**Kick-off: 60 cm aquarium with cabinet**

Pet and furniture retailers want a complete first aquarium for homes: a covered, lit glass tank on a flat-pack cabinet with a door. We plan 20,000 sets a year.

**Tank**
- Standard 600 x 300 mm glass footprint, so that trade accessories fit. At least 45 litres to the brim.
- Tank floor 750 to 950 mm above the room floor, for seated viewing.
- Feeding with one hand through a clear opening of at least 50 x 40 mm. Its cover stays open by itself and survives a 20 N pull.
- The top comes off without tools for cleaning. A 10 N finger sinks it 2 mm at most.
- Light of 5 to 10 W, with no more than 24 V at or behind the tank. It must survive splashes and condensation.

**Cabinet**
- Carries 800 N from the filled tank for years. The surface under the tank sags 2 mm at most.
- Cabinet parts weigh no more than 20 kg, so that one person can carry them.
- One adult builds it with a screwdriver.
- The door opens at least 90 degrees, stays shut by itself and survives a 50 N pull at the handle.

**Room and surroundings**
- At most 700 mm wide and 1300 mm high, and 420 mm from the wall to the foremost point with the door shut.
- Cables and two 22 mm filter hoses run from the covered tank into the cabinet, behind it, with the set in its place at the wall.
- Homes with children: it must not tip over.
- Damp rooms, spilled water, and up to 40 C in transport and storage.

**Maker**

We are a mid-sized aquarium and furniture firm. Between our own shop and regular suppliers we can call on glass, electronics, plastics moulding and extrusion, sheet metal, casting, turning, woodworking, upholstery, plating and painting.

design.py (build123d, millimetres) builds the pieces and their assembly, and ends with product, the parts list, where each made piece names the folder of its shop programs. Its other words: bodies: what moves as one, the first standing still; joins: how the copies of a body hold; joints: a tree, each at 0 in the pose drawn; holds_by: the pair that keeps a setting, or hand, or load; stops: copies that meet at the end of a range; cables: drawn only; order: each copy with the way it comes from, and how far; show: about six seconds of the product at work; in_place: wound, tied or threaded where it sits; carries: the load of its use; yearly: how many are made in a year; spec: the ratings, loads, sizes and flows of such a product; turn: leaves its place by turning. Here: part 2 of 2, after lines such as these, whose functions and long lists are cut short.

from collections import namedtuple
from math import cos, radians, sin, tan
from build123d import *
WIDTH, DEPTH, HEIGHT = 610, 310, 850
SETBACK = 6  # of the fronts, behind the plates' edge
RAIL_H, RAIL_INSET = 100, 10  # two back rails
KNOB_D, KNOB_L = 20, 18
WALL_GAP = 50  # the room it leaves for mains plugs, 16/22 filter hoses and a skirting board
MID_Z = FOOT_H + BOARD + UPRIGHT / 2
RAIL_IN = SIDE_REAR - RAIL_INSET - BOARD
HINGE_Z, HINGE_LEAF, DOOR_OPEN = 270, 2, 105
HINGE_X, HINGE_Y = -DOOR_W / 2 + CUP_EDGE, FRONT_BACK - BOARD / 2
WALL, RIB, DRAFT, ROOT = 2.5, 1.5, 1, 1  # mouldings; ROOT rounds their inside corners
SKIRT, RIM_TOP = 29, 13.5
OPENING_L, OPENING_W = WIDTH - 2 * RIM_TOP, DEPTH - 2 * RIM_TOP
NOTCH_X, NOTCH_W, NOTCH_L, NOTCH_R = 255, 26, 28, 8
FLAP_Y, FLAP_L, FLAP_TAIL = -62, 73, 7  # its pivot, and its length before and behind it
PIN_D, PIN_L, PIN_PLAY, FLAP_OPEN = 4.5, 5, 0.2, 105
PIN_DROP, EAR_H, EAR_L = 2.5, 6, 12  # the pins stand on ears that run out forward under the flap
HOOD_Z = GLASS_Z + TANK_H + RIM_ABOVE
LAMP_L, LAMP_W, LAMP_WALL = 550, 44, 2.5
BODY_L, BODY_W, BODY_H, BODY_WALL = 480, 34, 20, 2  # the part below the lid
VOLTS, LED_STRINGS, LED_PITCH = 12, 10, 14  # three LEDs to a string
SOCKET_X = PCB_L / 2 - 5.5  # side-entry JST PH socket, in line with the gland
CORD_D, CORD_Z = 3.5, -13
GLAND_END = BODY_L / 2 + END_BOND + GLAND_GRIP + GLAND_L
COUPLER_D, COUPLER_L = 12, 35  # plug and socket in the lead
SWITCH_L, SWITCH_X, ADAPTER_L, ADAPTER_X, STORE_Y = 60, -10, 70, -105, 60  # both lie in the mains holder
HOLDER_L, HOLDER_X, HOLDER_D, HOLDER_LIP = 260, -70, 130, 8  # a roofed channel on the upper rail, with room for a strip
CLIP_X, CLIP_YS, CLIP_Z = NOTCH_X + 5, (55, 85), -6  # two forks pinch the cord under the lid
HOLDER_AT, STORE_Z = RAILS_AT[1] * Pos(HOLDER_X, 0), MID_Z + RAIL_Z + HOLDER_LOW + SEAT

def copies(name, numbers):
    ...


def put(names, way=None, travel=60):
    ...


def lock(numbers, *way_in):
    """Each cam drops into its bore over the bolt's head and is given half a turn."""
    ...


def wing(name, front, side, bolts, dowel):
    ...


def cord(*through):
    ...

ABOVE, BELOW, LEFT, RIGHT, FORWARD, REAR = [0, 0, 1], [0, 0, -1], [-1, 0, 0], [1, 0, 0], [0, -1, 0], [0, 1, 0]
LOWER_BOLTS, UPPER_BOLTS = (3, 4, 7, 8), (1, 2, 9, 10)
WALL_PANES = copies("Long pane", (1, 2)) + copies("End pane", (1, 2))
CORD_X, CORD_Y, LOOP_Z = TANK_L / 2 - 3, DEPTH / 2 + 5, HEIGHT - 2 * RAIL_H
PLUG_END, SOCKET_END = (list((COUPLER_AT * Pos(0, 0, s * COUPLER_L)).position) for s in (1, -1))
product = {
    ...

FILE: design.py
    "joints": [
        {"name": "door", "type": "hinge", "on": "cabinet", "moves": "door", "at": [HINGE_X, HINGE_Y, MID_Z],
         "axis": BELOW, "range": [0, DOOR_OPEN], "holds_by": ["Hinge arm-1", "Hinge cup-1"]},
        # Its weight keeps it shut on the ledge, or open past upright with its lip against the tabs
        {"name": "flap", "type": "hinge", "on": "cabinet", "moves": "flap", "at": [0, FLAP_Y, HOOD_Z - WALL - PIN_DROP],
         "axis": LEFT, "range": [0, FLAP_OPEN]},
    ],
    "stops": [
        {"joint": "door", "at": 0, "between": ["Door-1", "Door stop-1"]},
        {"joint": "door", "at": DOOR_OPEN, "between": ["Hinge cup-1", "Hinge arm-1"]},
        {"joint": "flap", "at": 0, "between": ["Feeding flap-1", "Lid-1"]},
        {"joint": "flap", "at": FLAP_OPEN, "between": ["Feeding flap-1", "Lid-1"]},
    ],
    "cables": [  # two-core cord: lamp, forks, notch, rear corner, drip loop, plug and socket, switch, adapter
        cord(([SOCKET_X, 0, HOOD_Z + CORD_Z], RIGHT),
             ([BODY_L / 2, 0, HOOD_Z + CORD_Z], RIGHT),
             ([GLAND_END, 0, HOOD_Z + CORD_Z], RIGHT),
             ([GLAND_END + 10, 12, HOOD_Z + CORD_Z], REAR),
             *[([CLIP_X, y, HOOD_Z + CLIP_Z], REAR) for y in CLIP_YS],
             ([CLIP_X, OPENING_W / 2 - NOTCH_L, HOOD_Z - 5], REAR),
             ([CLIP_X, DEPTH / 2, HOOD_Z - 5], REAR),
             ([CORD_X - 15, CORD_Y, HOOD_Z - 12], RIGHT),
             ([CORD_X, CORD_Y, HOOD_Z - SKIRT], BELOW),
             ([CORD_X, CORD_Y, LOOP_Z + 40], BELOW),
             ([CORD_X - 40, CORD_Y, LOOP_Z], LEFT),
             ([CORD_X - 80, RAIL_IN - 15, LOOP_Z + 80], ABOVE),
             (PLUG_END, LEFT)),
        cord((SOCKET_END, LEFT), ([SWITCH_X + SWITCH_L / 2, STORE_Y, STORE_Z + 9], LEFT)),
        cord(([SWITCH_X - SWITCH_L / 2, STORE_Y, STORE_Z + 9], LEFT), ([ADAPTER_X + ADAPTER_L / 2, STORE_Y, STORE_Z + 15], LEFT)),
    ],
    "order": [
        {"group": "base", "steps": [
            put(["Bottom plate-1"]), put(copies("Foot", range(1, 5)), BELOW), put(copies("Foot screw", range(1, 5)), BELOW),
            put(copies("Cam bolt", LOWER_BOLTS) + copies("Dowel", (2, 4, 7, 10)), ABOVE)]},
        wing("left wing", "Hinge front-1", "Side-1", (5, 6), 3),
        wing("right wing", "Fixed front-1", "Side-2", (11, 12), 6),
        {"group": "right half", "steps": [
            put(["@right wing"]), put(copies("Cam bolt", (14, 16)) + copies("Dowel", (13, 14, 17, 18)), LEFT)]},
        {"group": "body", "steps": [
            put(["@left wing"]), put(copies("Cam bolt", (13, 15)) + copies("Dowel", (11, 12, 15, 16)), RIGHT),
            put(copies("Back rail", (1, 2)), RIGHT), *lock((13, 15)), put(["@right half"], RIGHT), *lock((14, 16))]},
        {"group": "top", "steps": [
            put(["Top plate-1"]), put(["Door stop-1"], BELOW), put(copies("Stop screw", (1, 2)), BELOW),
            put(copies("Cam bolt", UPPER_BOLTS) + copies("Dowel", (1, 5, 8, 9)), BELOW)]},
        {"group": "hung door", "steps": [
            put(["Door-1"]), put(["Hinge cup-1", "Hinge arm-1"], REAR), put(["Hinge cup-2", "Hinge arm-2"], REAR),
            put(copies("Cup screw", range(1, 5)), REAR), put(["Knob-1"], FORWARD), put(["Knob screw-1"], REAR)]},
        # The sealants are gunned into open joints
        {"group": "tank", "steps": [
            put(["Base frame-1"]), put(["Bottom pane-1"], ABOVE), {"put": ["Frame bead-1"], "in_place": "poured"},
            put(WALL_PANES, ABOVE), {"put": ["Silicone seams-1"], "in_place": "poured"}, put(["Hood rim-1"], ABOVE)]},
        {"group": "cord end", "steps": [put(["Cord cap-1"]), put(["Cable gland-1"], RIGHT)]},
        {"group": "lamp", "steps": [  # the cord is plugged into the board before the cover shuts it in
            put(["Lamp housing-1"]), put(["LED board-1"], BELOW), put(["Lamp cover-1"], BELOW),
            {"put": ["Lamp seal-1"], "in_place": "poured"}, put(["End cap-1"], LEFT), put(copies("Cap screw", (1, 2)), LEFT),
            put(["@cord end"], RIGHT), put(copies("Cap screw", (3, 4)), RIGHT)]},
        {"group": "hood", "steps": [  # the lead's plug goes down through the slot ahead of the lamp
            put(["Lid-1"]), put(["Feeding flap-1"], ABOVE), put(["@lamp"], ABOVE)]},
        put(["@base"]), put(["@body"], ABOVE), *lock(LOWER_BOLTS), put(["@top"], ABOVE), *lock(UPPER_BOLTS, [0, -DEPTH, 0]),
        {"group": "socket", "steps": [put(["Cord socket-1"]), put(["Cord clamp-1"], LEFT)]},
        put(["@socket"], FORWARD, DEPTH), put(["Clamp screw-1"], FORWARD, DEPTH),
        {"put": ["Mains holder-1"], "path": [[25, 0, 0], [0, -DEPTH, 0]]},  # in through the doorway, then aside
        put(copies("Holder screw", (1, 2)), FORWARD, DEPTH),
        {"put": ["Cord switch-1", "Mains adapter-1"], "path": [[0, 0, 2 * HOLDER_LIP], [0, -DEPTH, 0]]},
        {"put": ["@hung door"], "turn": {"at": [HINGE_X, HINGE_Y, MID_Z], "axis": BELOW, "angle": 60},
         "path": [[60, 0, 0], [0, -150, 0]]},
        put(copies("Arm screw", range(1, 5)), REAR),
        put(["Wall bracket-1"], REAR), put(copies("Bracket screw", (1, 2)), REAR),
        put(["@tank"], ABOVE), put(["@hood"], ABOVE, 250),
        {"put": ["Lamp plug-1"], "path": [[COUPLER_L, 0, 0], [0, 0, -RAIL_H], [0, WALL_GAP, 0], [0, 0, HEIGHT]]},
    ],
    "show": [
        {"move": {"door": 100}, "seconds": 1.5}, {"light": True, "seconds": 1}, {"move": {"flap": FLAP_OPEN}, "seconds": 1},
        {"move": {"flap": 0}, "seconds": 1}, {"move": {"door": 0}, "seconds": 1.5},
    ],
    "carries": [{"on": ["Bottom pane-1"], "newtons": 800}],
    "spec": {"size": [WIDTH, DEPTH - SETBACK + KNOB_L + WALL_GAP, HOOD_Z + LAMP_WALL], "volts": VOLTS, "watts": 7,
             "loads": [{"joint": "door", "newtons": 50}, {"joint": "flap", "newtons": 20}]},
}
